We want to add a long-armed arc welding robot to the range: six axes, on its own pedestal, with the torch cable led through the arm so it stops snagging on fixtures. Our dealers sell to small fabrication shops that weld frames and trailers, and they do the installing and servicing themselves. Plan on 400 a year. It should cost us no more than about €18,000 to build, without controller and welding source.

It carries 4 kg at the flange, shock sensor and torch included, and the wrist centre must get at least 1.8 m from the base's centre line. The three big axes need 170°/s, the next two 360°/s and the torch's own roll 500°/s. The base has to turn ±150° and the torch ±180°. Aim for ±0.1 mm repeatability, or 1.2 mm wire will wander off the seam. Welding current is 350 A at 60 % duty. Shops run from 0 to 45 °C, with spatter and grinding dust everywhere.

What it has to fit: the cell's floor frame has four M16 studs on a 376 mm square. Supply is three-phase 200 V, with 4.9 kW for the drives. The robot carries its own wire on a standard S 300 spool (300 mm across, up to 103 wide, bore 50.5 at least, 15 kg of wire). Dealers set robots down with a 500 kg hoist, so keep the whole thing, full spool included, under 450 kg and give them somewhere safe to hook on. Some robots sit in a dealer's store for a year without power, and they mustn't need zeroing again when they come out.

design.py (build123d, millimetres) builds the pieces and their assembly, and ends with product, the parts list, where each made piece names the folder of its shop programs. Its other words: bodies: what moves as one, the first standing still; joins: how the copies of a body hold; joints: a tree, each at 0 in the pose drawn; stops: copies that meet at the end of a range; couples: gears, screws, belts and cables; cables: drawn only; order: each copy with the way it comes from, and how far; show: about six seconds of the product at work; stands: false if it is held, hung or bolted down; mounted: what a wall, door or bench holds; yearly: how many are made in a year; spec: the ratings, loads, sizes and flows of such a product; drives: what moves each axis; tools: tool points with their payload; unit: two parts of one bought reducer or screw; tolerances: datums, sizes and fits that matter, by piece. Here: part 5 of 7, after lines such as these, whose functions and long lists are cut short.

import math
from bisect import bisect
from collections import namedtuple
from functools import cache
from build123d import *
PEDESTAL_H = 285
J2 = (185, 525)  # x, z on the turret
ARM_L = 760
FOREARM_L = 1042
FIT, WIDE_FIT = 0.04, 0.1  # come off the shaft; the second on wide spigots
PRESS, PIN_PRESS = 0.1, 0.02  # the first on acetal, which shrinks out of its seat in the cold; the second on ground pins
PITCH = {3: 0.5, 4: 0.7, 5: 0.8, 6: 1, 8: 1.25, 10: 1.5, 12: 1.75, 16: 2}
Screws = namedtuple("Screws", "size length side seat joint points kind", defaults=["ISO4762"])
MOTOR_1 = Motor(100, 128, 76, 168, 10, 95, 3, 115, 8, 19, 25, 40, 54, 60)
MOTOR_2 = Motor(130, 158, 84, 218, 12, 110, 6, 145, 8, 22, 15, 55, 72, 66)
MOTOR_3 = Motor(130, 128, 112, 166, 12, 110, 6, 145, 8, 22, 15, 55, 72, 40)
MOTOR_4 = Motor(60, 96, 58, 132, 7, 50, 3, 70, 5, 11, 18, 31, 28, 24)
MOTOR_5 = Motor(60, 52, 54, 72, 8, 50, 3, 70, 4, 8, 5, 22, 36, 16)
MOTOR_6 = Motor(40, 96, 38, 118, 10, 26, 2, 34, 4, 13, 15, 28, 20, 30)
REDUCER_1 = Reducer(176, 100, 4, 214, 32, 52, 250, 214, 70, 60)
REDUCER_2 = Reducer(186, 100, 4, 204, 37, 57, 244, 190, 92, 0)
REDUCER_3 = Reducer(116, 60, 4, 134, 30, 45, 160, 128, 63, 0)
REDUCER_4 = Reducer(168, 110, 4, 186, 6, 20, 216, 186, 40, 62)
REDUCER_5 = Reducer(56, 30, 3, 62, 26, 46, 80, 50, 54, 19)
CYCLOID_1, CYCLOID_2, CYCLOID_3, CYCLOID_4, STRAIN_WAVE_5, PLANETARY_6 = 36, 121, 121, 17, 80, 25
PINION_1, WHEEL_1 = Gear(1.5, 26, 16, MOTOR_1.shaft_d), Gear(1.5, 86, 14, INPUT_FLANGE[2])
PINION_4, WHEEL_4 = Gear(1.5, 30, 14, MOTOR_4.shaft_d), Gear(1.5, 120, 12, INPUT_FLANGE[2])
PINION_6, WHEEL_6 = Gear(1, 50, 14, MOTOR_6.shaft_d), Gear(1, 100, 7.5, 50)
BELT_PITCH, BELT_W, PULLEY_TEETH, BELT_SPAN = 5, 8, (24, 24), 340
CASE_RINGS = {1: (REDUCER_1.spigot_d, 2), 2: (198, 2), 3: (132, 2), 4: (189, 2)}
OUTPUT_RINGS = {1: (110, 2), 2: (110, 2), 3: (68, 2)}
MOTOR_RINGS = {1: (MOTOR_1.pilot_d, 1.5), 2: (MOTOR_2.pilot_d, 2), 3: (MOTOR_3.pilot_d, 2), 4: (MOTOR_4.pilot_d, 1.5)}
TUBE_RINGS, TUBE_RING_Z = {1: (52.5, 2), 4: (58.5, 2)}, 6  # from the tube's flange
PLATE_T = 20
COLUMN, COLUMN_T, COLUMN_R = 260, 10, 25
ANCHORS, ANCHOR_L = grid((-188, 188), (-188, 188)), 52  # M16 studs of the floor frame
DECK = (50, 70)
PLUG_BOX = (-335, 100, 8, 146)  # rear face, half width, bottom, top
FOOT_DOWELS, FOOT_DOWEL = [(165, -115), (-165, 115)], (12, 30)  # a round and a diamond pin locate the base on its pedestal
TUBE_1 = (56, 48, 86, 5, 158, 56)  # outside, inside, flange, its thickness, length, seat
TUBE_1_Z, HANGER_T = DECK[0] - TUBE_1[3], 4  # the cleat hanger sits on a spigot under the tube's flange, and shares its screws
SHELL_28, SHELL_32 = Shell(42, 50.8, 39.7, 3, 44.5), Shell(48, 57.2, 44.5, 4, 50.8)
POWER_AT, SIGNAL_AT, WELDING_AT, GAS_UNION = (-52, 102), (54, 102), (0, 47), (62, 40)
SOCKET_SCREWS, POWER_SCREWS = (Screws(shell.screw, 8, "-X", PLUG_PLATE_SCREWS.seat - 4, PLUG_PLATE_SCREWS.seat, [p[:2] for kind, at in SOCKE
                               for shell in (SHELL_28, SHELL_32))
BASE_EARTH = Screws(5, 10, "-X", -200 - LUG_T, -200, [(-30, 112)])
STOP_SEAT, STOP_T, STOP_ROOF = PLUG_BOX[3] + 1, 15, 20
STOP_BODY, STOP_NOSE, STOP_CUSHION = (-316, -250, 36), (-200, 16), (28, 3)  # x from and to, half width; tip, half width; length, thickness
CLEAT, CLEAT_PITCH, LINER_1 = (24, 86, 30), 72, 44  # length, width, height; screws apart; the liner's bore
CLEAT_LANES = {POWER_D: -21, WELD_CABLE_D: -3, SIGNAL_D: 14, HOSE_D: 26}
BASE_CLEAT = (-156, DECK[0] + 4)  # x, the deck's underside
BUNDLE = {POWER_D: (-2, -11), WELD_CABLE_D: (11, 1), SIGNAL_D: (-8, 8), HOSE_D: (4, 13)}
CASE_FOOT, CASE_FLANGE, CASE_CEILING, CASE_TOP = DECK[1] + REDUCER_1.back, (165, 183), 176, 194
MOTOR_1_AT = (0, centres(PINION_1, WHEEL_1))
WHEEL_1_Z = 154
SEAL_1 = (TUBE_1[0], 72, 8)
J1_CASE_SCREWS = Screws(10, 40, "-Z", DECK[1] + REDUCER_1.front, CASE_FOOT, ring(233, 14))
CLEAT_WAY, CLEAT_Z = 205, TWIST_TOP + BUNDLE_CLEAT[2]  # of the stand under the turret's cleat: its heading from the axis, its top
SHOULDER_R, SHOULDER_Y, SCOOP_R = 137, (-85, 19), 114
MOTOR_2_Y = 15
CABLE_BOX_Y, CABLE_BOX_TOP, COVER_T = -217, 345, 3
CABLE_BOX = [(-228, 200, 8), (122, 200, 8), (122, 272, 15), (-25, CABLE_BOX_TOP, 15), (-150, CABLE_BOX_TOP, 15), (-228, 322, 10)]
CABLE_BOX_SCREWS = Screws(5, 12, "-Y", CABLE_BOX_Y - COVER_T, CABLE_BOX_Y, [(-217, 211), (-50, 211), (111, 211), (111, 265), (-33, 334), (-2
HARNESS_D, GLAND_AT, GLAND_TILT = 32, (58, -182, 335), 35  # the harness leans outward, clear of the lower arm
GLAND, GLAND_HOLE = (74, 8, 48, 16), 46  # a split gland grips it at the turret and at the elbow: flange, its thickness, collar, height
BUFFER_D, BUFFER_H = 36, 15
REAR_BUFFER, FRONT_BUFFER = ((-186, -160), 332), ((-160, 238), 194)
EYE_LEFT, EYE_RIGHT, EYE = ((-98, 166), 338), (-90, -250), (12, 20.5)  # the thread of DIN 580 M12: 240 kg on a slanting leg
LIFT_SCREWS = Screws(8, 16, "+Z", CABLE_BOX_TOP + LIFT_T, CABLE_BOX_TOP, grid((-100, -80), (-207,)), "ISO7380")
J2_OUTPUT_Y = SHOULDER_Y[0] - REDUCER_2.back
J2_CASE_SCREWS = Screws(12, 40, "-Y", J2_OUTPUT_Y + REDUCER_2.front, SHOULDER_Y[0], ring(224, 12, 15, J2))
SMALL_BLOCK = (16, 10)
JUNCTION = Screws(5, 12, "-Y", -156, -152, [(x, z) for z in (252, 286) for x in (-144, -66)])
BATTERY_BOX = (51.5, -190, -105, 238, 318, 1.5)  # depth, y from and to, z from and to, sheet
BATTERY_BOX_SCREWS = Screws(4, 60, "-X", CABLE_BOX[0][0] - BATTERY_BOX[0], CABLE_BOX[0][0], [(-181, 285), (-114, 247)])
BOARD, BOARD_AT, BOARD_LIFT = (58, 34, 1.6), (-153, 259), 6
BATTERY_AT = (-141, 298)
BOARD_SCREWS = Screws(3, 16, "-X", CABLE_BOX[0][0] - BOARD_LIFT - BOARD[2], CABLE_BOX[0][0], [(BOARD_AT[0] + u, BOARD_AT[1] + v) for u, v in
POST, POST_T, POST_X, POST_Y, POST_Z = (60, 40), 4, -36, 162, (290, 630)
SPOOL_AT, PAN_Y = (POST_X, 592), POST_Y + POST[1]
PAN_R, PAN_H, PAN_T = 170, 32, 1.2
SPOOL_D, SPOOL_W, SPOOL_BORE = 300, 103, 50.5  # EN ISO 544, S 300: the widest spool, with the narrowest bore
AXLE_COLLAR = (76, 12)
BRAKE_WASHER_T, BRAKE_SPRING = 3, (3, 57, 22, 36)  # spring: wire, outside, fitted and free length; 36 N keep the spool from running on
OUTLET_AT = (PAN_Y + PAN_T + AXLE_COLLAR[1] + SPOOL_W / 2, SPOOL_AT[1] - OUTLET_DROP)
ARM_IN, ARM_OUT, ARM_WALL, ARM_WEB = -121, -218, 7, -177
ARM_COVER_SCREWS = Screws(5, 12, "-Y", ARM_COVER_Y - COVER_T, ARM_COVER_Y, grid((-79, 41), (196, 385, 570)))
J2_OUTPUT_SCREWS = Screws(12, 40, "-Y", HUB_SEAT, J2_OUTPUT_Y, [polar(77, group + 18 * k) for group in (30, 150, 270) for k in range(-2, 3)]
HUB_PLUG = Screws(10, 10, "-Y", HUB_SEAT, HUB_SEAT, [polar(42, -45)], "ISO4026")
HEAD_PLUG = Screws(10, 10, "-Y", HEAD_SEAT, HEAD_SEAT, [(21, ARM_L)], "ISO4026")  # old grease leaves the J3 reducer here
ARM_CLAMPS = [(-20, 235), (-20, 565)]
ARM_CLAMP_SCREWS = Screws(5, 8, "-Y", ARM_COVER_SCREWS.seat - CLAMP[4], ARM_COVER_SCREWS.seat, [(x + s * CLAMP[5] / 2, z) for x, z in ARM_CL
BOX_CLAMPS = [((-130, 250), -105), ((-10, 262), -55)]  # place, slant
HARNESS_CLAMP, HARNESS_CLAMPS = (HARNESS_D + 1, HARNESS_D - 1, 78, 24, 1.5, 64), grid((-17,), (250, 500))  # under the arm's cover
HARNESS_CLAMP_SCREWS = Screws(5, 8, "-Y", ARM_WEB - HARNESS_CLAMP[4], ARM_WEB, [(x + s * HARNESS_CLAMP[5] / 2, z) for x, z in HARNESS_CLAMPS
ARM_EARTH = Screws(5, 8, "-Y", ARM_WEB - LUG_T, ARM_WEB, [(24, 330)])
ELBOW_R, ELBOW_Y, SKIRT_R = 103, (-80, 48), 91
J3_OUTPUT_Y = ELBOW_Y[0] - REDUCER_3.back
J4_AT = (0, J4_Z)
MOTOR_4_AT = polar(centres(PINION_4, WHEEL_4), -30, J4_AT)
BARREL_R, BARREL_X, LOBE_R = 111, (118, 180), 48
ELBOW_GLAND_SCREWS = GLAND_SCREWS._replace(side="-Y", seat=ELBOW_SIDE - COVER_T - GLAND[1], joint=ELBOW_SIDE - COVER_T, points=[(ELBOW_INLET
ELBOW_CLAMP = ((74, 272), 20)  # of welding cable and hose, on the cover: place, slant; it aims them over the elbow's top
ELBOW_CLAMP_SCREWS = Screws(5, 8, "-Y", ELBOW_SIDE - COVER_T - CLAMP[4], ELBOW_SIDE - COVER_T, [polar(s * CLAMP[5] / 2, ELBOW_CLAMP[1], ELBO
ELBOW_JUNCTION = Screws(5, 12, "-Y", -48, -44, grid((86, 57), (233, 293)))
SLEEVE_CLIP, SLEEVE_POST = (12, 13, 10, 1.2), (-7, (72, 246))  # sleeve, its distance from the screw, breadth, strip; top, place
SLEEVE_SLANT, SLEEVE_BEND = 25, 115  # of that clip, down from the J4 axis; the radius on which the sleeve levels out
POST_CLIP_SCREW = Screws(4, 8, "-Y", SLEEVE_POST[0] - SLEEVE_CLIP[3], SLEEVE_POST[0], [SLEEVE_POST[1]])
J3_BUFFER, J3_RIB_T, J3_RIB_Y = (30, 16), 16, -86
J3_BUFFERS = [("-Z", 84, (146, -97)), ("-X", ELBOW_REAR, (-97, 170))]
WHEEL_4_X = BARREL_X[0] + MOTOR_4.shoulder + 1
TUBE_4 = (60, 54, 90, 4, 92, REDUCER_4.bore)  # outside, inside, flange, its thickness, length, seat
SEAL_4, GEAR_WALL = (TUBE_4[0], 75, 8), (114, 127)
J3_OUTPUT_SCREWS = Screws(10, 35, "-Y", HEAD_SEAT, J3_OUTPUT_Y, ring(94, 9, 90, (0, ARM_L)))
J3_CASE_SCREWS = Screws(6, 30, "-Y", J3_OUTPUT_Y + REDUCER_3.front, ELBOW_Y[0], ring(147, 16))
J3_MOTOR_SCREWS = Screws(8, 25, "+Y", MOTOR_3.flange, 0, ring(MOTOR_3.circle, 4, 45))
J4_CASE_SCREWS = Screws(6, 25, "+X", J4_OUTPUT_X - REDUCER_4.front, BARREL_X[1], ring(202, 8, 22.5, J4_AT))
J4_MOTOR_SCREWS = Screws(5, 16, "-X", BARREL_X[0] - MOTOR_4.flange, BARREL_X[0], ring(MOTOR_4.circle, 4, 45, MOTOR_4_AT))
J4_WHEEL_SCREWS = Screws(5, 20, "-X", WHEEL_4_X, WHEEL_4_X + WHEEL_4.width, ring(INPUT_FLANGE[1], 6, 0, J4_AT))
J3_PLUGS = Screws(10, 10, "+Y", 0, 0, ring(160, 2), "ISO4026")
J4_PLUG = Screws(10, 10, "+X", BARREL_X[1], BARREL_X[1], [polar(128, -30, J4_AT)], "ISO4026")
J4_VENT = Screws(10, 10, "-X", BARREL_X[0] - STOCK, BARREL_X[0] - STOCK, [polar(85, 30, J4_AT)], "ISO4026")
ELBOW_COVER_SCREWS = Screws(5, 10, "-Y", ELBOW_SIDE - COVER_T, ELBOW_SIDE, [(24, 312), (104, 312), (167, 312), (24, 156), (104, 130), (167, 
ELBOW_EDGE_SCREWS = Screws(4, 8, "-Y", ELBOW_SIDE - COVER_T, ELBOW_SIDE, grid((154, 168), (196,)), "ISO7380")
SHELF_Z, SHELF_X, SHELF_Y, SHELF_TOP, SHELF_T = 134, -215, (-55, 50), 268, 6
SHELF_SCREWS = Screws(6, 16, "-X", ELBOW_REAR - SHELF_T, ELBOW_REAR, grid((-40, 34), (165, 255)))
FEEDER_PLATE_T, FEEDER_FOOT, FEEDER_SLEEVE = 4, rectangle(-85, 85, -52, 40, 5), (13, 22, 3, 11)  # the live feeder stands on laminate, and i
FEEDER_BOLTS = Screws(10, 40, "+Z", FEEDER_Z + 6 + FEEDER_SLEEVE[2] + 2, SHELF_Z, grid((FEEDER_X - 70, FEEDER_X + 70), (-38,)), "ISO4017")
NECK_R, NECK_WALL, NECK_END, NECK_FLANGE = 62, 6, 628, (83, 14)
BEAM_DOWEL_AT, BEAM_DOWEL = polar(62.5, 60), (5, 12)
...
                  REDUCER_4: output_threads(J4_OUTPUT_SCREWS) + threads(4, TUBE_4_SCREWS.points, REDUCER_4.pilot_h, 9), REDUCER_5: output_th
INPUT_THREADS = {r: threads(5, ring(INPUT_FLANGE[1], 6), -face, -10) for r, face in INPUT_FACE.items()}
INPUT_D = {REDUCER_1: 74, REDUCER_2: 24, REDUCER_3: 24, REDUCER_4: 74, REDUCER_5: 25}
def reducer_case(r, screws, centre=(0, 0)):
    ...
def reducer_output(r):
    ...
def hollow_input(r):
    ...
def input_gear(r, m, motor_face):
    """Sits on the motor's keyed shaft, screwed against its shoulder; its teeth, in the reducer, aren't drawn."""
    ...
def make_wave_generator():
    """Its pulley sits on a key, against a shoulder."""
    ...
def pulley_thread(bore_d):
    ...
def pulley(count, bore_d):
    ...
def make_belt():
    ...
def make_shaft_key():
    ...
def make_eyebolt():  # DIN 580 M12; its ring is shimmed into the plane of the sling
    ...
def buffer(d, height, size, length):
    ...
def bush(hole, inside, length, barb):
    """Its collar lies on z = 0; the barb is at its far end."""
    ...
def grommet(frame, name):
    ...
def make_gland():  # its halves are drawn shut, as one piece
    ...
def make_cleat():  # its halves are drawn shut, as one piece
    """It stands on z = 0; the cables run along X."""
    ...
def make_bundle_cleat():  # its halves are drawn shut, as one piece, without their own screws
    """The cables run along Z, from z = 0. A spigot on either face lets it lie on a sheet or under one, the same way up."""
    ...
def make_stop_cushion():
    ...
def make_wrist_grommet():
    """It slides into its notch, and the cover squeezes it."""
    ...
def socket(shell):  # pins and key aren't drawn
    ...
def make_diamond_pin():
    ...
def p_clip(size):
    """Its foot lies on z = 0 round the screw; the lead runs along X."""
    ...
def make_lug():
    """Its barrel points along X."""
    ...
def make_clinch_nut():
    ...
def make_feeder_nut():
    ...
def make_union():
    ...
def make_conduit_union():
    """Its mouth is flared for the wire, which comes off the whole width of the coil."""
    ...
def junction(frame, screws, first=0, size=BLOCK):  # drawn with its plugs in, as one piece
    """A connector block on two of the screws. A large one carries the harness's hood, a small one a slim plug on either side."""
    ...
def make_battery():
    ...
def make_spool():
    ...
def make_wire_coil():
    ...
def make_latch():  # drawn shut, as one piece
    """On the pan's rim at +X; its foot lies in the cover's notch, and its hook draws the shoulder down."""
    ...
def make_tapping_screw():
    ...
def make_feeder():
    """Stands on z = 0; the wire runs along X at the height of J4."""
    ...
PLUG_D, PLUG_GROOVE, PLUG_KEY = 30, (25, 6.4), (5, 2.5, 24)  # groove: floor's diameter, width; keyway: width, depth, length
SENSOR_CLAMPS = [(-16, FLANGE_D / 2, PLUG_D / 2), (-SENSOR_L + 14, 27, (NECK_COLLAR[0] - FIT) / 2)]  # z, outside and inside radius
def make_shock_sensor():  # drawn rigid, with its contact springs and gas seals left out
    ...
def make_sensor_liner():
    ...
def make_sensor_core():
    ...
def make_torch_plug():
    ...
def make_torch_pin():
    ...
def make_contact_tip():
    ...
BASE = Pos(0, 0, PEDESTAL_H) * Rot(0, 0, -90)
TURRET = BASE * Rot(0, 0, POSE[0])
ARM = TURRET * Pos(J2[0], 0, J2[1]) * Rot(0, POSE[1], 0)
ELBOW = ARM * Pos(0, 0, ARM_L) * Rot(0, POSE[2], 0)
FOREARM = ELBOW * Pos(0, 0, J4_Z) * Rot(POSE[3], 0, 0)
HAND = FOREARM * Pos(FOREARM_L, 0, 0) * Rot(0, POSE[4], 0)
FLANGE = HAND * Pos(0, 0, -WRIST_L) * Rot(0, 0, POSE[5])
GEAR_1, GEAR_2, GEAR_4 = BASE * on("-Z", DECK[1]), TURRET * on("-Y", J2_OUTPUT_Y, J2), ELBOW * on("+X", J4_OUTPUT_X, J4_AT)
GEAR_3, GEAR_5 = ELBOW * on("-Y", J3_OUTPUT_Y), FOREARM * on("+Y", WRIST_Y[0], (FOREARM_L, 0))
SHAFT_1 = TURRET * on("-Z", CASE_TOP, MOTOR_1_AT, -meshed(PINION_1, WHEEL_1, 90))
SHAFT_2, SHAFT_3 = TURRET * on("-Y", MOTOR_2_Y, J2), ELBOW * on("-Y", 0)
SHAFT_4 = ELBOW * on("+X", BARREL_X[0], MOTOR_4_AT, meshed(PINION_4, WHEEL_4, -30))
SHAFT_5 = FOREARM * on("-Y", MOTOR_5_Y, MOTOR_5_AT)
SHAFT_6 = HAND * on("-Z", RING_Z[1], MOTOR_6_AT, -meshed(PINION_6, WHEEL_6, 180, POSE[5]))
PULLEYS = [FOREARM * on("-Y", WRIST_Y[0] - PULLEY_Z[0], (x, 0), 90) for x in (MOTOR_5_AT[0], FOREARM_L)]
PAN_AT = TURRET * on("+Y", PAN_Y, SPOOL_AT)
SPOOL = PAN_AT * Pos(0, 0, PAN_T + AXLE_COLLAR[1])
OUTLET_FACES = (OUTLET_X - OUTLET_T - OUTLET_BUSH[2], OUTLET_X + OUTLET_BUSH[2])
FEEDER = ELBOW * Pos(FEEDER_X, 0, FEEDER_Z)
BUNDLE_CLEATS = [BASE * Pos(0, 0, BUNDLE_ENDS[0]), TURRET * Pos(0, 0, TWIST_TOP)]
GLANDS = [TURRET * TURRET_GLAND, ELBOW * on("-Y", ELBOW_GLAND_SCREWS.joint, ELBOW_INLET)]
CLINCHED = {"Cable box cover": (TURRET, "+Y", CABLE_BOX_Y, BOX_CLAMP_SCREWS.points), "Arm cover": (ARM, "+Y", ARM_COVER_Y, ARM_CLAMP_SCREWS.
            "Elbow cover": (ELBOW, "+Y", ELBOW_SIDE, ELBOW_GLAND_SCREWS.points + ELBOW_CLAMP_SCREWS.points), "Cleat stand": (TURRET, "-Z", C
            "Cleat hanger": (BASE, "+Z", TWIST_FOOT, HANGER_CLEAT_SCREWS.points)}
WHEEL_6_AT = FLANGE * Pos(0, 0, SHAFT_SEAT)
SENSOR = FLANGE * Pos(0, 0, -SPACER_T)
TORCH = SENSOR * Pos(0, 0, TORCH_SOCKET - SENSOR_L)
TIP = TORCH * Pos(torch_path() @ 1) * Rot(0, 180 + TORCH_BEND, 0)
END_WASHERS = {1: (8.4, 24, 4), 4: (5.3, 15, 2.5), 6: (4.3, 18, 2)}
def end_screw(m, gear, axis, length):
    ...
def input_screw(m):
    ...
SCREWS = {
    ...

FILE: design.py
    "J2 output screw": ("lower arm", ARM, J2_OUTPUT_SCREWS),
    "Hub grease plug": ("lower arm", ARM, HUB_PLUG),
    "Head grease plug": ("lower arm", ARM, HEAD_PLUG),
    "Arm cover screw": ("lower arm", ARM, ARM_COVER_SCREWS),
    "Arm clamp screw": ("lower arm", ARM, ARM_CLAMP_SCREWS),
    "Harness clamp screw": ("lower arm", ARM, HARNESS_CLAMP_SCREWS),
    "Arm earth screw": ("lower arm", ARM, ARM_EARTH),
    "J3 output screw": ("lower arm", ARM, J3_OUTPUT_SCREWS),
    "J3 case screw": ("elbow", ELBOW, J3_CASE_SCREWS),
    "J3 motor screw": ("elbow", ELBOW, J3_MOTOR_SCREWS),
    "J3 grease plug": ("elbow", ELBOW, J3_PLUGS),
    "J3 input screw with thread lock": ("J3 rotor", SHAFT_3, input_screw(MOTOR_3)),
    "J4 vent plug": ("elbow", ELBOW, J4_VENT),
    "J4 case screw": ("elbow", ELBOW, J4_CASE_SCREWS),
    "J4 motor screw": ("elbow", ELBOW, J4_MOTOR_SCREWS),
    "J4 grease plug": ("elbow", ELBOW, J4_PLUG),
    "Elbow cover screw": ("elbow", ELBOW, ELBOW_COVER_SCREWS),
    "Elbow edge screw": ("elbow", ELBOW, ELBOW_EDGE_SCREWS),
    "Elbow junction screw": ("elbow", ELBOW, ELBOW_JUNCTION),
    "Elbow gland screw": ("elbow", ELBOW, ELBOW_GLAND_SCREWS),
    "Elbow clamp screw": ("elbow", ELBOW, ELBOW_CLAMP_SCREWS),
    "Post clip screw": ("elbow", ELBOW, POST_CLIP_SCREW),
    "Feeder bracket screw with thread lock": ("elbow", ELBOW, SHELF_SCREWS),
    "Feeder bolt": ("elbow", ELBOW, FEEDER_BOLTS),
    "J4 wheel screw": ("J4 input", ELBOW, J4_WHEEL_SCREWS),
    "J4 pinion screw with thread lock": ("J4 rotor", SHAFT_4, end_screw(MOTOR_4, PINION_4, 4, 12)),
    "J4 output screw": ("forearm", FOREARM, J4_OUTPUT_SCREWS),
    "J4 tube screw": ("forearm", FOREARM, TUBE_4_SCREWS),
    "Neck cover screw": ("forearm", FOREARM, DUCT_SCREWS),
    "Bridge clip screw": ("forearm", FOREARM, BRIDGE_SCREWS),
    "Beam screw": ("forearm", FOREARM, BEAM_SCREWS),
    "Forearm cover screw": ("forearm", FOREARM, BEAM_COVER_SCREWS),
    "Access plate screw": ("forearm", FOREARM, ACCESS_SCREWS),
    "End cap screw": ("forearm", FOREARM, CAP_SCREWS),
    "Cap clip screw": ("forearm", FOREARM, CAP_CLIP_SCREWS),
    "Rear lead clip screw": ("forearm", FOREARM, LEAD_CLIP_SCREWS[0]),
    "Front lead clip screw": ("forearm", FOREARM, LEAD_CLIP_SCREWS[1]),
    "Forearm junction screw": ("forearm", FOREARM, BEAM_JUNCTION),
    "J5 case screw": ("forearm", FOREARM, J5_CASE_SCREWS),
    "J5 motor screw": ("forearm", FOREARM, J5_MOTOR_SCREWS),
    "Motor plate screw": ("forearm", FOREARM, MOTOR_PLATE_SCREWS),
    "Motor pulley screw": ("J5 rotor", PULLEYS[0], Screws(3, 6, "+X", MOTOR_5.shaft_d / 2 + 6, 0, [(0, 2.8)], "ISO4026")),
    "Wrist pulley screw": ("J5 input", PULLEYS[1], Screws(3, 6, "+X", (INPUT_D[REDUCER_5] - FIT / 2) / 2 + 6, 0, [(0, 2.8)], "ISO4026")),
    "J5 output screw": ("wrist", HAND, J5_OUTPUT_SCREWS),
    "Housing screw": ("wrist", HAND, HOUSING_SCREWS),
    "Wrist cover screw": ("wrist", HAND, WRIST_COVER_SCREWS),
    "J6 motor screw": ("wrist", HAND, J6_MOTOR_SCREWS),
    "Hood screw": ("wrist", HAND, HOOD_SCREWS),
    "Tower screw": ("wrist", HAND, TOWER_SCREWS),
    "Gear cover screw": ("wrist", HAND, GEAR_COVER_SCREWS),
    "Retainer screw": ("wrist", HAND, RETAINER_SCREWS),
    "Wrist junction screw": ("wrist", HAND, WRIST_JUNCTION),
    "J6 pinion screw with thread lock": ("J6 rotor", SHAFT_6, end_screw(MOTOR_6, PINION_6, 6, 10)),
    "Sensor screw": ("flange", FLANGE, SENSOR_SCREWS),
    "Plug clamp screw": ("flange", SENSOR, Screws(6, 30, "-X", -PLUG_GROOVE[0] / 2 - 30, 0, [(0, SENSOR_CLAMPS[0][0])], "ISO4026")),
    "Neck clamp screw": ("flange", SENSOR, Screws(6, 12, "-X", -SENSOR_CLAMPS[1][2] - 12, 0, [(0, SENSOR_CLAMPS[1][0])], "ISO4026")),
}


def each(part, places):
    return [place * part for place in places]


def screwed(name):
    body, frame, s = SCREWS[name]
    return each(screw(s.kind, s.size, s.length), [frame * on(s.side, s.seat, p) for p in s.points])


def on_groove(side, level, seal, centre=(0, 0)):
    return on(side, level - sign(side) * groove_size(seal)[1] / 2, centre) * o_ring(seal)


if __name__ == "__main__":
    rear = CABLE_BOX[0][0]
    assembly = Compound(children=[
        # pedestal and base
        BASE * Pos(0, 0, -PEDESTAL_H) * make_foot_plate(),  # Foot plate-1
        BASE * Pos(0, 0, PLATE_T - PEDESTAL_H) * make_column(),  # Column-1
        *each(make_rib(), [BASE * Rot(0, 0, a) * Pos(0, COLUMN / 2, PLATE_T - PEDESTAL_H) for a in (0, 90, 180, 270)]),  # Rib
        BASE * make_top_plate(),  # Top plate-1
        BASE * on("+Z", -PLATE_T, FOOT_DOWELS[0]) * pin(*FOOT_DOWEL),  # Foot dowel-1
        BASE * on("+Z", 0, FOOT_DOWELS[1], math.degrees(math.atan2(FOOT_DOWELS[1][1], FOOT_DOWELS[1][0]))) * make_diamond_pin(),  # Diamond pin-1
        *each(pin(16, ANCHOR_L), [BASE * on("+Z", -PEDESTAL_H, p) for p in ANCHORS]),  # Anchor stud
        *each(washer(17, 30, 3), [BASE * on("+Z", PLATE_T - PEDESTAL_H, p) for p in ANCHORS]),  # Anchor washer
        *each(nut(16, 24, 14.8), [BASE * on("+Z", PLATE_T - PEDESTAL_H + 3, p) for p in ANCHORS]),  # Anchor nut
        BASE * make_base(),  # Base-1
        BASE * make_connector_plate(),  # Connector plate-1
        BASE * on("-X", SOCKET_SCREWS.joint, POWER_AT) * socket(SHELL_32),  # Power socket-1
        BASE * on("-X", SOCKET_SCREWS.joint, SIGNAL_AT) * socket(SHELL_28),  # Socket-1
        BASE * on("-X", SOCKET_SCREWS.joint, WELDING_AT) * socket(SHELL_28),  # Welding socket-1
        BASE * on("-X", SOCKET_SCREWS.joint, GAS_UNION) * make_union(),  # Gas union-1
        BASE * on("+X", PLUG_BOX[0], GAS_UNION) * nut(12, 17, 4),  # Gas union nut-1
        BASE * Pos(0, 0, TUBE_1_Z) * make_j1_guide_tube(),  # J1 guide tube-1
        BASE * Pos(0, 0, DECK[0] + TUBE_RING_Z) * o_ring(TUBE_RINGS[1]),  # J1 tube O-ring-1
        BASE * Pos(0, 0, TUBE_1_Z + TUBE_1[4]) * bush(TUBE_1[1] - 0.2, LINER_1, TUBE_1[4] + HANGER_T + 1.6, 0.6),  # J1 tube bush-1
        BASE * make_stop_plate(),  # Stop plate-1
        *each(make_stop_cushion(), [BASE * on(side, sign(side) * STOP_NOSE[1], (STOP_NOSE[0] - 2 - STOP_CUSHION[0] / 2, STOP_SEAT + STOP_T / 2)) for side in ("+Y", "-Y")]),  # Stop cushion
        BASE * on_groove("+Z", DECK[1], OUTPUT_RINGS[1]),  # J1 output O-ring-1
        *each(make_lug(), [BASE * on("-X", BASE_EARTH.joint, BASE_EARTH.points[0], 90), ARM * on("-Y", ARM_WEB, ARM_EARTH.points[0], -90)]),  # Earth lug
        # J1
        GEAR_1 * reducer_output(REDUCER_1),  # J1 reducer output-1
        GEAR_1 * reducer_case(REDUCER_1, J1_CASE_SCREWS),  # J1 reducer case-1
        GEAR_1 * hollow_input(REDUCER_1),  # J1 reducer input-1
        TURRET * Pos(0, 0, WHEEL_1_Z) * make_j1_wheel(),  # J1 wheel-1
        TURRET * make_gear_case(),  # Gear case-1
        TURRET * Rot(0, 0, CLEAT_WAY) * make_cleat_stand(),  # Cleat stand-1
        BASE * make_cleat_hanger(),  # Cleat hanger-1
        BASE * on("-Z", BASE_CLEAT[1], (BASE_CLEAT[0], 0), 180) * make_cleat(),  # Cleat-1
        *each(make_bundle_cleat(), BUNDLE_CLEATS),  # Bundle cleat
        TURRET * on_groove("-Z", CASE_FOOT, CASE_RINGS[1]),  # J1 O-ring-1
        TURRET * Pos(0, 0, CASE_CEILING) * lip_seal(SEAL_1),  # J1 seal-1
        TURRET * on("-Z", CASE_TOP, MOTOR_1_AT, -90) * stator(MOTOR_1),  # J1 motor-1
        TURRET * on_groove("+Z", CASE_TOP, MOTOR_RINGS[1], MOTOR_1_AT),  # J1 motor O-ring-1
        SHAFT_1 * rotor(MOTOR_1),  # J1 rotor-1
        SHAFT_1 * Pos(0, 0, MOTOR_1.shoulder) * make_j1_pinion(),  # J1 pinion-1
        SHAFT_1 * Pos(0, 0, MOTOR_1.shoulder + PINION_1.width) * washer(*END_WASHERS[1]),  # J1 pinion washer-1
        # turret
        TURRET * make_turret(),  # Turret-1
        TURRET * make_turret_lid(),  # Turret lid-1
        TURRET * make_cable_box_cover(),  # Cable box cover-1
        junction(TURRET, JUNCTION),  # Turret junction-1
        junction(TURRET, JUNCTION, 2),  # Turret signal junction-1
        TURRET * make_lifting_bracket(),  # Lifting bracket-1
        *each(make_eyebolt(), [TURRET * on("+Z", EYE_LEFT[1], EYE_LEFT[0]), TURRET * on("+Z", LIFT_SCREWS.seat, EYE_RIGHT)]),  # Eyebolt
        TURRET * on("-Z", CABLE_BOX_TOP, EYE_RIGHT) * nut(12, 18, 10.8),  # Nut-1
        *each(buffer(BUFFER_D, BUFFER_H, 8, 12), [TURRET * on("+Z", REAR_BUFFER[1], REAR_BUFFER[0]), TURRET * on("+X", FRONT_BUFFER[1], FRONT_BUFFER[0])]),  # J2 buffer
        *each(make_cable_clamp(), [*(TURRET * on("-Y", CABLE_BOX_SCREWS.seat, p, a) for p, a in BOX_CLAMPS), *(ARM * on("-Y", ARM_COVER_SCREWS.seat, p) for p in ARM_CLAMPS), ELBOW * on("-Y", ELBOW_CLAMP_SCREWS.joint, *ELBOW_CLAMP)]),  # Cable clamp
        *each(make_clinch_nut(), [frame * on(side, level, p) for frame, side, level, points in CLINCHED.values() for p in points]),  # Clinch nut
        grommet(TURRET, "J2 lead grommet"),  # J2 lead grommet-1
        grommet(TURRET, "Welding cable grommet"),  # Welding cable grommet-1
        grommet(TURRET, "Gas hose grommet"),  # Gas hose grommet-1
        grommet(TURRET, "Battery lead grommet"),  # Battery lead grommet-1
        *each(make_gland(), GLANDS),  # Harness gland
        TURRET * make_battery_box(),  # Battery box-1
        *each(washer(4.3, 8, BATTERY_BOX[0] - BATTERY_BOX[5]), [TURRET * on("-X", rear, p) for p in BATTERY_BOX_SCREWS.points]),  # Box spacer
        TURRET * on("-X", rear, BATTERY_AT) * make_battery(),  # Battery pack-1
        *each(washer(3.2, 6, BOARD_LIFT), [TURRET * on("-X", rear, p) for p in BOARD_SCREWS.points]),  # Board spacer
        TURRET * on("-X", rear - BOARD_LIFT, BOARD_AT) * make_battery_board(),  # Battery board-1
        # wire spool
        TURRET * make_spool_post(),  # Spool post-1
        TURRET * on("+Y", POST_Y + POST_T, SPOOL_AT) * washer(13, 20, POST[1] - 2 * POST_T),  # Post spacer-1
        PAN_AT * make_spool_pan(),  # Spool pan-1
        PAN_AT * Pos(0, 0, PAN_T) * make_spool_axle(),  # Spool axle-1
        SPOOL * make_spool(),  # Spool-1
        SPOOL * Pos(0, 0, 4) * make_wire_coil(),  # Wire coil-1
        SPOOL * Pos(0, 0, SPOOL_W) * washer(SPOOL_BORE, AXLE_COLLAR[0], BRAKE_WASHER_T),  # Brake washer-1
        SPOOL * Pos(0, 0, SPOOL_W + BRAKE_WASHER_T) * make_brake_spring(),  # Brake spring-1
        PAN_AT * Pos(0, 0, PAN_T + AXLE_L) * make_spool_cap(),  # Spool cap-1
        PAN_AT * make_spool_cover(),  # Spool cover-1
        *each(make_latch(), [PAN_AT * Rot(0, 0, a) for a in LATCHES]),  # Latch
        *each(make_tapping_screw(), [PAN_AT * Rot(0, 0, a) * on("+X", PAN_R + 2, (0, LATCH_SCREW_Z)) for a in LATCHES]),  # Latch screw
        TURRET * make_conduit_bracket(),  # Conduit bracket-1
        *each(make_conduit_bush(), [TURRET * on(side, x, OUTLET_AT) for side, x in zip(("+X", "-X"), OUTLET_FACES)]),  # Conduit bush
        TURRET * on("-X", OUTLET_FACES[0], OUTLET_AT) * make_conduit_union(),  # Conduit union-1
        TURRET * on("+X", OUTLET_FACES[1], OUTLET_AT) * nut(12, 17, 4),  # Conduit union nut-1
        # J2 and lower arm
        GEAR_2 * reducer_case(REDUCER_2, J2_CASE_SCREWS, J2),  # J2 reducer case-1
        ARM * on("-Y", J2_OUTPUT_Y) * reducer_output(REDUCER_2),  # J2 reducer output-1
        GEAR_2 * input_gear(REDUCER_2, MOTOR_2, J2_OUTPUT_Y - MOTOR_2_Y),  # J2 input gear-1
        TURRET * on_groove("-Y", SHOULDER_Y[0], CASE_RINGS[2], J2),  # J2 O-ring-1
        TURRET * on_groove("+Y", MOTOR_2_Y, MOTOR_RINGS[2], J2),  # J2 motor O-ring-1
        ARM * on_groove("+Y", J2_OUTPUT_Y, OUTPUT_RINGS[2]),  # J2 output O-ring-1
        SHAFT_2 * stator(MOTOR_2),  # J2 motor-1
        SHAFT_2 * rotor(MOTOR_2),  # J2 rotor-1
        ARM * make_lower_arm(),  # Lower arm-1

        ARM * make_arm_cover(),  # Arm cover-1
        *each(make_harness_clamp(), [ARM * on("-Y", ARM_WEB, p) for p in HARNESS_CLAMPS]),  # Harness clamp
        # J3 and elbow
        ARM * on("-Y", J3_OUTPUT_Y, (0, ARM_L)) * reducer_output(REDUCER_3),  # J3 reducer output-1
        GEAR_3 * reducer_case(REDUCER_3, J3_CASE_SCREWS),  # J3 reducer case-1
        GEAR_3 * input_gear(REDUCER_3, MOTOR_3, J3_OUTPUT_Y),  # J3 input gear-1
        ELBOW * on_groove("-Y", ELBOW_Y[0], CASE_RINGS[3]),  # J3 O-ring-1
        ELBOW * on_groove("+Y", 0, MOTOR_RINGS[3]),  # J3 motor O-ring-1
        ARM * on_groove("+Y", J3_OUTPUT_Y, OUTPUT_RINGS[3], (0, ARM_L)),  # J3 output O-ring-1
        SHAFT_3 * Rot(0, 0, 180) * stator(MOTOR_3),  # J3 motor-1
        SHAFT_3 * rotor(MOTOR_3),  # J3 rotor-1
        ELBOW * make_elbow_housing(),  # Elbow housing-1
        ELBOW * make_elbow_cover(),  # Elbow cover-1
        *each(buffer(*J3_BUFFER, 6, 8), [ELBOW * on(*where) for where in J3_BUFFERS]),  # J3 buffer
        junction(ELBOW, ELBOW_JUNCTION),  # Elbow power junction-1
        junction(ELBOW, ELBOW_JUNCTION, 2),  # Elbow signal junction-1
        *each(p_clip(SLEEVE_CLIP), [ELBOW * on("-Y", *SLEEVE_POST, 180 - SLEEVE_SLANT), *(FOREARM * on("-Y", BRIDGE_Y[0], p) for p in BRIDGES)]),  # Sleeve clip
        grommet(ELBOW, "J3 lead grommet"),  # J3 lead grommet-1
        grommet(ELBOW, "J4 lead grommet"),  # J4 lead grommet-1
        ELBOW * make_feeder_bracket(),  # Feeder bracket-1
        FEEDER * Pos(0, 0, -FEEDER_PLATE_T) * make_feeder_plate(),  # Feeder plate-1
        FEEDER * make_feeder(),  # Wire feeder-1
        *each(make_feeder_sleeve(), [ELBOW * on("-Z", FEEDER_BOLTS.seat - 2, p) for p in FEEDER_BOLTS.points]),  # Feeder sleeve
        *each(washer(10.5, 20, 2), [ELBOW * on("-Z", z, p) for z in (SHELF_Z, FEEDER_BOLTS.seat) for p in FEEDER_BOLTS.points]),  # Feeder washer
        *each(make_feeder_nut(), [ELBOW * on("-Z", SHELF_Z - 2, p) for p in FEEDER_BOLTS.points]),  # Feeder nut
        # J4
        GEAR_4 * reducer_case(REDUCER_4, J4_CASE_SCREWS, J4_AT),  # J4 reducer case-1
        GEAR_4 * reducer_output(REDUCER_4),  # J4 reducer output-1
        GEAR_4 * hollow_input(REDUCER_4),  # J4 reducer input-1
        ELBOW * on("+X", WHEEL_4_X, J4_AT) * make_j4_wheel(),  # J4 wheel-1
        ELBOW * on_groove("+X", BARREL_X[1], CASE_RINGS[4], J4_AT),  # J4 O-ring-1
        ELBOW * on_groove("-X", BARREL_X[0], MOTOR_RINGS[4], MOTOR_4_AT),  # J4 motor O-ring-1
        ELBOW * on("-X", GEAR_WALL[1], J4_AT) * lip_seal(SEAL_4),  # J4 seal-1
        ELBOW * on("+X", BARREL_X[0], MOTOR_4_AT, 180) * stator(MOTOR_4),  # J4 motor-1
        SHAFT_4 * rotor(MOTOR_4),  # J4 rotor-1
        SHAFT_4 * Pos(0, 0, MOTOR_4.shoulder) * make_j4_pinion(),  # J4 pinion-1
        SHAFT_4 * Pos(0, 0, MOTOR_4.shoulder + PINION_4.width) * washer(*END_WASHERS[4]),  # J4 pinion washer-1
        FOREARM * on("-X", TUBE_4_SCREWS.seat) * make_j4_guide_tube(),  # J4 guide tube-1
        FOREARM * on("-X", TUBE_4_SCREWS.joint - TUBE_RING_Z) * o_ring(TUBE_RINGS[4]),  # J4 tube O-ring-1
        FOREARM * on("-X", TUBE_4_SCREWS.seat - TUBE_4[4]) * bush(TUBE_4[1] - 0.2, TUBE_4[1] - 3, TUBE_4[4] + 1.6, 0.6),  # J4 tube bush-1
        # forearm and J5
        FOREARM * make_neck(),  # Neck-1
        FOREARM * make_neck_cover(),  # Neck cover-1
        FOREARM * make_beam(),  # Beam-1
        FOREARM * on("+X", NECK_END - BEAM_DOWEL[1] / 2, BEAM_DOWEL_AT) * pin(*BEAM_DOWEL),  # Beam dowel-1
        *each(p_clip(LEAD_CLIP), [FOREARM * on("-Y", *post, turn) for post, turn in zip(LEAD_POSTS, (0, 180))]),  # Lead clip
        junction(FOREARM, BEAM_JUNCTION, size=SMALL_BLOCK),  # Forearm junction-1
        grommet(FOREARM, "J5 lead grommet"),  # J5 lead grommet-1
        grommet(FOREARM, "Beam grommet"),  # Beam grommet-1
        FOREARM * make_forearm_cover(),  # Forearm cover-1
        FOREARM * make_motor_cover(),  # Motor cover-1
        FOREARM * make_access_plate(),  # Access plate-1
        FOREARM * make_end_cap(),  # End cap-1
        FOREARM * make_motor_plate(),  # Motor plate-1
        SHAFT_5 * stator(MOTOR_5),  # J5 motor-1
        SHAFT_5 * rotor(MOTOR_5),  # J5 rotor-1
        PULLEYS[0] * pulley(PULLEY_TEETH[0], MOTOR_5.shaft_d),  # Motor pulley-1
        PULLEYS[1] * pulley(PULLEY_TEETH[1], INPUT_D[REDUCER_5]),  # Wrist pulley-1
        FOREARM * make_belt(),  # Toothed belt-1
        GEAR_5 * reducer_case(REDUCER_5, J5_CASE_SCREWS, (FOREARM_L, 0)),  # J5 reducer case-1
        HAND * on("+Y", WRIST_Y[0]) * reducer_output(REDUCER_5),  # J5 reducer output-1
        GEAR_5 * make_wave_generator(),  # J5 wave generator-1
        # wrist and J6
        HAND * make_wrist_arm(),  # Wrist arm-1
        HAND * on("+Y", WRIST_FLOOR - TUBE_5[4]) * make_j5_guide_tube(),  # J5 guide tube-1
        HAND * on("+Y", LEAD_GRIP[0]) * washer(LEAD_D, TUBE_5[1] + 0.4, LEAD_GRIP[1]),  # Lead grip-1
        junction(HAND, WRIST_JUNCTION, size=SMALL_BLOCK),  # Wrist junction-1
        HAND * make_wrist_grommet(),  # Wrist grommet-1
        HAND * make_j6_housing(),  # J6 housing-1
        *each(pin(*HOUSING_DOWEL), [HAND * on("+Y", TONGUE_Y[0], p) for p in HOUSING_DOWELS]),  # Wrist dowel
        HAND * make_wrist_cover(),  # Wrist cover-1
        HAND * make_motor_hood(),  # Motor hood-1
        grommet(HAND, "J6 lead grommet"),  # J6 lead grommet-1
        HAND * make_gear_cover(),  # Gear cover-1
        HAND * on("-Z", RING_Z[1], MOTOR_6_AT, 180) * stator(MOTOR_6),  # J6 motor-1
        SHAFT_6 * rotor(MOTOR_6),  # J6 rotor-1
        SHAFT_6 * Pos(0, 0, MOTOR_6.shoulder) * make_j6_pinion(),  # J6 pinion-1
        SHAFT_6 * Pos(0, 0, MOTOR_6.shoulder + PINION_6.width) * washer(*END_WASHERS[6]),  # J6 pinion washer-1
        HAND * Pos(0, 0, BEARING_6_Z) * bearing_ring(False),  # J6 bearing outer-1
        HAND * Pos(0, 0, BEARING_6_Z) * bearing_ring(True),  # J6 bearing inner-1
        HAND * Pos(0, 0, BEARING_6_TOP) * make_bearing_retainer(),  # Bearing retainer-1
        HAND * Pos(0, 0, RING_Z[0] - GEAR_COVER_T + 1) * lip_seal(SEAL_6),  # J6 seal-1
        FLANGE * make_flange_shaft(),  # Flange shaft-1
        FLANGE * make_shaft_key(),  # Key-1
        WHEEL_6_AT * make_j6_wheel(),  # J6 wheel-1
        *each(make_scissor_spring(), [WHEEL_6_AT * Rot(0, 0, a) * on("+Y", -SCISSOR_SPRING[2] / 2, (SCISSOR_R, WHEEL_6_TOP)) for a in SCISSOR_ANGLES]),  # Scissor spring
        WHEEL_6_AT * Pos(0, 0, WHEEL_6_TOP) * make_j6_scissor_wheel(),  # J6 scissor wheel-1
        WHEEL_6_AT * Pos(0, 0, WHEEL_6_L) * make_scissor_collar(),  # Scissor collar-1
        FLANGE * Pos(0, 0, SHAFT_NUT) * make_lock_nut(),  # Lock nut-1
        # torch
        FLANGE * on("+Z", FLANGE_T - DOWEL[1], DOWEL_AT) * pin(DOWEL[0] + PIN_PRESS, DOWEL[1]),  # Dowel-1
        FLANGE * make_insulating_spacer(),  # Insulating spacer-1
        SENSOR * make_shock_sensor(),  # Shock sensor-1
        SENSOR * make_sensor_liner(),  # Sensor liner-1
        SENSOR * make_sensor_core(),  # Sensor core-1
        *each(make_bolt_sleeve(), [FLANGE * on("+Z", SENSOR_SCREWS.seat + SENSOR_WASHER[2], p) for p in SENSOR_SCREWS.points]),  # Bolt sleeve
        *each(washer(*SENSOR_WASHER), [FLANGE * on("+Z", SENSOR_SCREWS.seat, p) for p in SENSOR_SCREWS.points]),  # Sensor washer
        FLANGE * make_torch_plug(),  # Torch cable plug-1
        FLANGE * make_torch_pin(),  # Torch cable pin-1
        TORCH * make_torch_neck(),  # Torch neck-1
        TORCH * swan_neck(TORCH_SLEEVE_D, TORCH_D, SLEEVE_TAIL),  # Neck sleeve-1
        TORCH * make_neck_jacket(),  # Neck jacket-1
        TORCH * make_neck_collar(),  # Neck collar-1
        TIP * make_tip_holder(),  # Tip holder-1
        TIP * Pos(0, 0, HOLDER_L) * make_contact_tip(),  # Contact tip-1
        TIP * make_nozzle_insulator(),  # Nozzle insulator-1
        TIP * make_nozzle(),  # Nozzle-1
        # screws
        *screwed("Foot screw"),  # Foot screw
        *screwed("J1 output screw"),  # J1 output screw
        *screwed("J1 tube screw"),  # J1 tube screw
        *screwed("Connector plate screw"),  # Connector plate screw
        *screwed("Socket screw"),  # Socket screw
        *screwed("Power socket screw"),  # Power socket screw
        *screwed("Base earth screw"),  # Base earth screw
        *screwed("Stop plate screw"),  # Stop plate screw
        *screwed("J1 drain plug"),  # J1 drain plug
        *screwed("Base cleat screw"),  # Base cleat screw
        *screwed("Hanger cleat screw"),  # Hanger cleat screw
        *screwed("J1 case screw"),  # J1 case screw
        *screwed("Gear case screw"),  # Gear case screw
        *screwed("J1 motor screw"),  # J1 motor screw
        *screwed("J1 grease plug"),  # J1 grease plug
        *screwed("Stand screw"),  # Stand screw
        *screwed("Turret cleat screw"),  # Turret cleat screw
        *screwed("J1 wheel screw"),  # J1 wheel screw
        *screwed("J1 pinion screw with thread lock"),  # J1 pinion screw with thread lock
        *screwed("Front lid screw"),  # Front lid screw
        *screwed("Rear lid screw"),  # Rear lid screw
        *screwed("Cable box screw"),  # Cable box screw
        *screwed("Box clamp screw"),  # Box clamp screw
        *screwed("Turret junction screw"),  # Turret junction screw
        *screwed("Turret gland screw"),  # Turret gland screw
        *screwed("Lifting bracket screw with thread lock"),  # Lifting bracket screw with thread lock
        *screwed("Battery box screw"),  # Battery box screw
        *screwed("Battery screw"),  # Battery screw
        *screwed("Board screw"),  # Board screw
        *screwed("Post screw with thread lock"),  # Post screw with thread lock
        *screwed("Axle screw"),  # Axle screw
        *screwed("Spool cap screw"),  # Spool cap screw
        *screwed("J2 case screw"),  # J2 case screw
        *screwed("J2 motor screw"),  # J2 motor screw
        *screwed("J2 grease plug"),  # J2 grease plug
        *screwed("Barrel plug"),  # Barrel plug
        *screwed("J2 input screw with thread lock"),  # J2 input screw with thread lock
        *screwed("J2 output screw"),  # J2 output screw
        *screwed("Hub grease plug"),  # Hub grease plug
        *screwed("Head grease plug"),  # Head grease plug
        *screwed("Arm cover screw"),  # Arm cover screw
        *screwed("Arm clamp screw"),  # Arm clamp screw
        *screwed("Harness clamp screw"),  # Harness clamp screw
        *screwed("Arm earth screw"),  # Arm earth screw
        *screwed("J3 output screw"),  # J3 output screw
        *screwed("J3 case screw"),  # J3 case screw
        *screwed("J3 motor screw"),  # J3 motor screw
        *screwed("J3 grease plug"),  # J3 grease plug
        *screwed("J3 input screw with thread lock"),  # J3 input screw with thread lock
        *screwed("J4 vent plug"),  # J4 vent plug
        *screwed("J4 case screw"),  # J4 case screw
        *screwed("J4 motor screw"),  # J4 motor screw
        *screwed("J4 grease plug"),  # J4 grease plug
        *screwed("Elbow cover screw"),  # Elbow cover screw
        *screwed("Elbow edge screw"),  # Elbow edge screw
        *screwed("Elbow junction screw"),  # Elbow junction screw
        *screwed("Elbow gland screw"),  # Elbow gland screw
        *screwed("Elbow clamp screw"),  # Elbow clamp screw
        *screwed("Post clip screw"),  # Post clip screw
        *screwed("Feeder bracket screw with thread lock"),  # Feeder bracket screw with thread lock
        *screwed("Feeder bolt"),  # Feeder bolt
        *screwed("J4 wheel screw"),  # J4 wheel screw
        *screwed("J4 pinion screw with thread lock"),  # J4 pinion screw with thread lock
        *screwed("J4 output screw"),  # J4 output screw
        *screwed("J4 tube screw"),  # J4 tube screw
        *screwed("Neck cover screw"),  # Neck cover screw
        *screwed("Bridge clip screw"),  # Bridge clip screw
        *screwed("Beam screw"),  # Beam screw
        *screwed("Forearm cover screw"),  # Forearm cover screw
        *screwed("Access plate screw"),  # Access plate screw
        *screwed("End cap screw"),  # End cap screw
        *screwed("Cap clip screw"),  # Cap clip screw
        *screwed("Rear lead clip screw"),  # Rear lead clip screw
        *screwed("Front lead clip screw"),  # Front lead clip screw
        *screwed("Forearm junction screw"),  # Forearm junction screw
        *screwed("J5 case screw"),  # J5 case screw
        *screwed("J5 motor screw"),  # J5 motor screw
        *screwed("Motor plate screw"),  # Motor plate screw
        *screwed("Motor pulley screw"),  # Motor pulley screw
        *screwed("Wrist pulley screw"),  # Wrist pulley screw
        *screwed("J5 output screw"),  # J5 output screw
        *screwed("Housing screw"),  # Housing screw
        *screwed("Wrist cover screw"),  # Wrist cover screw
        *screwed("J6 motor screw"),  # J6 motor screw
        *screwed("Hood screw"),  # Hood screw
        *screwed("Tower screw"),  # Tower screw
        *screwed("Gear cover screw"),  # Gear cover screw
        *screwed("Retainer screw"),  # Retainer screw
        *screwed("Wrist junction screw"),  # Wrist junction screw
        *screwed("J6 pinion screw with thread lock"),  # J6 pinion screw with thread lock
        *screwed("Sensor screw"),  # Sensor screw
        *screwed("Plug clamp screw"),  # Plug clamp screw
        *screwed("Neck clamp screw"),  # Neck clamp screw
    ])


# ================================================================ product
WHITE, BLUE, NAVY, BLACK, STEEL = "#eeeee4 paint", "#1d4796 paint", "#22374d paint", "black paint", "steel"
IRON, CAST_AL, PLATE, SHEET, GEAR_STEEL = "ductile iron", "aluminium A356", "mild steel S235", "steel DC01", "case-hardening steel 16MnCr5"
STRONG_PLATE, STAINLESS, LAMINATE = "structural steel S355", "stainless steel 304", ("phenolic laminate", "#5a3a22 plastic")
COUNTS = {"Earth lug": 2, "Harness clamp": 2, "Feeder washer": 4, "Feeder nut": 2, "Feeder sleeve": 2, "Conduit bush": 2, "Lead clip": 2, "Sleeve clip": 3, "Bundle cleat": 2, "Harness gland": 2, "Stop cushion": 2, "Scissor spring": 3, "Sensor washer": 6, "J3 buffer": 2,
          "Rib": 4, "Anchor stud": 4, "Anchor washer": 4, "Anchor nut": 4, "Wrist dowel": 2, "Board spacer": 2, "Box spacer": 2, "Bolt sleeve": 6, "Latch": 2, "Latch screw": 2, "J2 buffer": 2, "Eyebolt": 2,
          **{name: len(s.points) for name, (body, frame, s) in SCREWS.items()}}
MADE = {
    "Foot plate": (PLATE, BLUE), "Column": (PLATE, BLUE), "Rib": (PLATE, BLUE), "Top plate": (PLATE, BLUE),
    "Base": (IRON, NAVY), "Connector plate": (SHEET, NAVY), "J1 guide tube": ("steel C45", "blackened steel"), "Gear case": (IRON, "grey paint"),
    "Turret": (IRON, WHITE), "Turret lid": (SHEET, WHITE), "Cable box cover": (SHEET, WHITE), "Lifting bracket": (STRONG_PLATE, "#f2b705 paint"), "Cable clamp": (SHEET, WHITE), "Battery box": (SHEET, WHITE),
    "Battery board": ("FR4", "green plastic"),
    "Spool post": (PLATE, "#c9c9c0 paint"), "Spool pan": (SHEET, "#b4b6b4 paint"), "Spool axle": ("aluminium 6061-T6", "aluminium"), "Spool cap": ("aluminium 6061-T6", "#2a2a2c aluminium"), "Spool cover": ("PC", "clear"),
    "Lower arm": (IRON, WHITE), "Arm cover": (SHEET, WHITE), "Elbow housing": (CAST_AL, WHITE), "Elbow cover": (SHEET, WHITE), "Feeder bracket": (PLATE, WHITE),
    "J4 guide tube": ("steel C45", "blackened steel"), "Neck": (CAST_AL, WHITE), "Neck cover": ("aluminium 5052-H32", WHITE), "Beam": (CAST_AL, WHITE), "Forearm cover": ("aluminium 5052-H32", WHITE),
    "Access plate": ("aluminium 5052-H32", WHITE), "Motor cover": ("aluminium 5052-H32", WHITE), "End cap": (CAST_AL, WHITE), "Motor plate": (PLATE, "zinc steel"), "Wrist arm": (CAST_AL, WHITE), "J6 housing": (CAST_AL, WHITE), "Wrist cover": (CAST_AL, WHITE), "Motor hood": (CAST_AL, WHITE),
    "Gear cover": ("aluminium 6061-T6", "#2a2a2c aluminium"), "Flange shaft": ("alloy steel 42CrMo4", "blackened steel"),
    **{f"J{axis} {kind}": (GEAR_STEEL, STEEL) for axis in (1, 4, 6) for kind in ("pinion", "wheel")},
    "Insulating spacer": ("phenolic laminate", "#242426 plastic"), "Bolt sleeve": LAMINATE, "Torch neck": ("copper", "copper"), "Tip holder": ("brass C360", "brass"),
    "Neck jacket": (STAINLESS, "stainless steel"), "Nozzle": ("copper", "#45423f nickel"),
    "Harness clamp": (SHEET, "zinc steel"), "Conduit bracket": (STRONG_PLATE, "#c9c9c0 paint"), "Brake spring": ("spring steel", STEEL), "J5 guide tube": ("acetal (POM)", "white plastic"), "Lock nut": ("steel C45", "blackened steel"),
    "Neck collar": (STAINLESS, "stainless steel"), "Conduit bush": LAMINATE, "Feeder plate": LAMINATE, "Feeder sleeve": LAMINATE, "Stop plate": (STRONG_PLATE, NAVY), "Cleat stand": (SHEET, "zinc steel"),
    "J6 scissor wheel": (GEAR_STEEL, STEEL), "Scissor spring": ("spring steel", STEEL), "Scissor collar": ("steel C45", "blackened steel"), "Bearing retainer": (STRONG_PLATE, "blackened steel"),
    "Cleat hanger": (PLATE, "zinc steel"),
}


def bought(name, grams, finish=STEEL, material="steel", **more):
    return {"bought": name, "grams": grams, "finish": finish, "material": material, **more}


def servo(axis, m, name, grams):
    ends = {"threads": end_thread(m)} if end_thread(m) else {}
    return {f"J{axis} motor": bought(name, 0.8 * grams, BLACK, threads=flange_threads(m)), f"J{axis} rotor": bought(name, (0.1 if m is MOTOR_5 else 0.2) * grams, **ends)}


def reducer(axis, r, name, grams, shaft, shaft_grams, finish=STEEL):
    ends = {"threads": INPUT_THREADS[r]} if r in INPUT_THREADS else {}
    return {f"J{axis} reducer case": bought(name, 0.5 * grams - shaft_grams, finish), f"J{axis} reducer output": bought(name, 0.5 * grams, threads=OUTPUT_THREADS[r]), f"J{axis} {shaft}": bought(name, shaft_grams, **ends)}


def stud_thread(size, length):
    return [{"male": True, "d": size, "pitch": PITCH[size], "from": [0, 0, 0], "to": [0, 0, -length]}]


SERVO = "AC servo motor 200 V {} W {} N m, {} rpm at most, with shaft seal, 24 V brake {} N m and 17-bit absolute encoder"
SHOCK_SENSOR, TORCH_PLUG = "torch shock sensor with 24 V switch and an insulated 350 A core", "keyed coaxial torch cable plug 350 A in an insulating housing"
BOUGHT = {
    **servo(1, MOTOR_1, SERVO.format(1500, 4.8, 5000, 8), 5900), **servo(2, MOTOR_2, SERVO.format(2000, 9.5, 5000, 14), 10800), **servo(3, MOTOR_3, SERVO.format(1000, 4.8, 5000, 5), 6700),
    **servo(4, MOTOR_4, SERVO.format(150, 0.48, 6000, 1.3), 1300), **servo(5, MOTOR_5, "flat " + SERVO.format(150, 0.48, 6000, 0.64), 950),
    **servo(6, MOTOR_6, f"AC servo gearmotor 200 V 100 W 6.8 N m at its {PLANETARY_6}:1 planetary head of 3 arcmin backlash, with 24 V brake 7.5 N m, 17-bit absolute encoder and a flying lead", 900),
    **reducer(1, REDUCER_1, f"hollow cycloidal reducer size 120C, {CYCLOID_1}:1, with angular contact main bearings for 3920 N m", 21000, "reducer input", 1000),
    **reducer(2, REDUCER_2, f"cycloidal reducer size 110E, {CYCLOID_2}:1, with angular contact main bearings", 17400, "input gear", 520),
    **reducer(3, REDUCER_3, f"cycloidal reducer size 42N, {CYCLOID_3}:1, with angular contact main bearings", 6300, "input gear", 400),
    **reducer(4, REDUCER_4, f"flat hollow cycloidal reducer bore 62, {CYCLOID_4}:1, with crossed roller bearing", 5200, "reducer input", 620, WHITE),
    **reducer(5, REDUCER_5, f"hollow strain wave gear size 17, {STRAIN_WAVE_5}:1, with crossed roller bearing", 900, "wave generator", 120),
    **{f"J{axis} {kind}": {"bought": "ORING {}x{}".format(*seal)}
       for kind, rings in (("O-ring", CASE_RINGS), ("output O-ring", OUTPUT_RINGS), ("motor O-ring", MOTOR_RINGS), ("tube O-ring", TUBE_RINGS)) for axis, seal in rings.items()},
    **{f"J{axis} seal": bought("shaft lip seal NBR {}x{}x{}".format(*size), 20, "black rubber", "rubber NBR") for axis, size in ((1, SEAL_1), (4, SEAL_4), (6, SEAL_6))},
    **{f"J{axis} pinion washer": bought("shaft end washer {}x{}x{}".format(*size), round((size[1] ** 2 - size[0] ** 2) * size[2] / 162, 1)) for axis, size in END_WASHERS.items()},
    **{f"J6 bearing {part}": bought("sealed and preloaded crossed roller bearing {}x{}x{}, 5.1 kN, 200 N m of tilt at rest".format(*BEARING_6), 40) for part in ("outer", "inner")},
    "Motor pulley": bought(f"keyed timing pulley T5, {PULLEY_TEETH[0]} teeth", 44, "aluminium", "aluminium", threads=pulley_thread(MOTOR_5.shaft_d)),
    "Wrist pulley": bought(f"keyed timing pulley T5, {PULLEY_TEETH[1]} teeth", 27, "aluminium", "aluminium", threads=pulley_thread(INPUT_D[REDUCER_5])),
    "Toothed belt": bought("toothed belt T5-800, 8 wide", 16, "black rubber", "rubber"),
    "Key": bought("parallel key DIN 6885 A 4x4x12", 1.4),
    "Brake washer": bought(f"friction washer {SPOOL_BORE}x{AXLE_COLLAR[0]}x{BRAKE_WASHER_T}", 10, "#5a3a22 plastic", "phenolic laminate"),
    "Earth lug": bought("ring cable lug M5 for a 4 mm2 earth wire", 2, "tin", "copper"),
    "Neck sleeve": bought(f"silicone-coated glass fibre sleeve {TORCH_D}x{TORCH_SLEEVE_D}, 260 C", 14, "#b9b7b0 plastic", "silicone"),
    "Nozzle insulator": bought("ceramic nozzle insulator of a 350 A torch, 1000 C", 18, "#e6e4de plastic", "ceramic", threads=[
        {"male": False, "d": HOLDER_THREAD, "pitch": FINE_PITCH, "from": [0, 0, 0], "to": [0, 0, INSULATOR_L]}, {"male": True, "d": NOZZLE_THREAD, "pitch": FINE_PITCH, "from": [0, 0, NOZZLE_Z[0]], "to": [0, 0, INSULATOR_L]}]),
    "Lead clip": bought(f"P-clip for a {LEAD_CLIP[0]} lead and an M4 screw", 0.6, "black plastic", "PA6"),
    "Sleeve clip": bought(f"P-clip for a {SLEEVE_CLIP[0]} sleeve and an M4 screw", 1.1, "black plastic", "PA6"),
    "Clinch nut": {"bought": "CLINCH M5"}, "Feeder washer": {"bought": "ISO7089 M10"}, "Feeder nut": {"bought": "ISO7040 M10"},
    "Dowel": bought("insulating zirconia ceramic dowel pin {}x{}".format(*DOWEL), 2.7, "#e6e4de plastic", "ceramic"), "Diamond pin": bought("ground diamond locating pin DIN 6321 C12", 9),
    "Foot dowel": {"bought": "ISO2338 {}x{}".format(*FOOT_DOWEL)}, "Beam dowel": {"bought": "ISO2338 {}x{}".format(*BEAM_DOWEL)}, "Sensor washer": {"bought": "ISO7089 M4"},
    "Nut": {"bought": "ISO4032 M12"}, "Anchor washer": {"bought": "ISO7089 M16"}, "Anchor nut": {"bought": "ISO4032 M16"},
    "Wrist dowel": {"bought": "ISO2338 {}x{}".format(*HOUSING_DOWEL)}, "Latch screw": {"bought": "TAPPING 2.9x6.5"},
    "Board spacer": bought("spacer sleeve 3.2x6x6", 0.2, "white plastic", "PA6"),
    "Box spacer": bought("spacer sleeve 4.3x8x50", 14, "zinc steel"),
    "Post spacer": bought("spacer sleeve 13x20x32", 45, "zinc steel"),
    **{name: bought(f"split rubber grommet with a barb, for a {hole} hole in a {wall} wall and a {d} cable", round((hole * hole - d * d) * (wall + 3) / 1000, 1), "black rubber", "rubber EPDM") for name, (side, level, point, hole, d, wall, casting) in GROMMETS.items()},
    "J4 tube bush": bought(f"flanged snap-in liner bush for a {TUBE_4[1]} bore", 25, "black plastic", "PA6"),
    "J1 tube bush": bought(f"flanged snap-in liner bush for a {TUBE_1[1]} bore", 50, "black plastic", "PA6"),
    "Wrist grommet": bought(f"split slide-in rubber grommet for a {LEAD_NOTCH[0]} notch and a {LEAD_D} cable", 3, "black rubber", "rubber EPDM"),
    "Lead grip": bought(f"split rubber grip sleeve for a {TUBE_5[1]} bore and a {LEAD_D} cable", 2.4, "black rubber", "rubber EPDM"),
    "Eyebolt": bought("eyebolt DIN 580 M12", 180, "zinc steel", threads=stud_thread(*EYE)),
    "Stop cushion": bought(f"self-adhesive urethane pad {STOP_CUSHION[0]}x{STOP_T - 1}x{STOP_CUSHION[1]}", 1.4, "#c8962e plastic", "TPU"),
    "Cleat": bought("split cable cleat with a ribbed grip for cables of {}, {}, {} and {}".format(*CLEAT_LANES), 62, "black plastic", "PA6-GF30"),
    "Bundle cleat": bought("split flanged cable cleat with two clamp screws and a ribbed grip for a bundle of {}, {}, {} and {}".format(*BUNDLE), 40, "black plastic", "PA6-GF30"),
    "Harness gland": bought(f"split flanged cable gland with strain relief, for a {GLAND_HOLE} hole and a {HARNESS_D} conduit", 52, "black plastic", "PA6-GF30"),
    "J2 buffer": bought(f"urethane stop buffer {BUFFER_D}x{BUFFER_H} with M8 stud", 45, "#c8962e plastic", "TPU", threads=stud_thread(8, 12)),
    "J3 buffer": bought("urethane stop buffer {}x{} with M6 stud".format(*J3_BUFFER), 25, "#c8962e plastic", "TPU", threads=stud_thread(6, 8)),
    "Power socket": bought("keyed circular power connector, shell 32, 500 V, 7 poles of 46 A and 13 of 23 A", 170, "#3c4034 aluminium", "aluminium"),
    "Socket": bought("keyed circular signal connector, shell 28, 37 poles, 500 V 13 A", 110, "#3c4034 aluminium", "aluminium"),
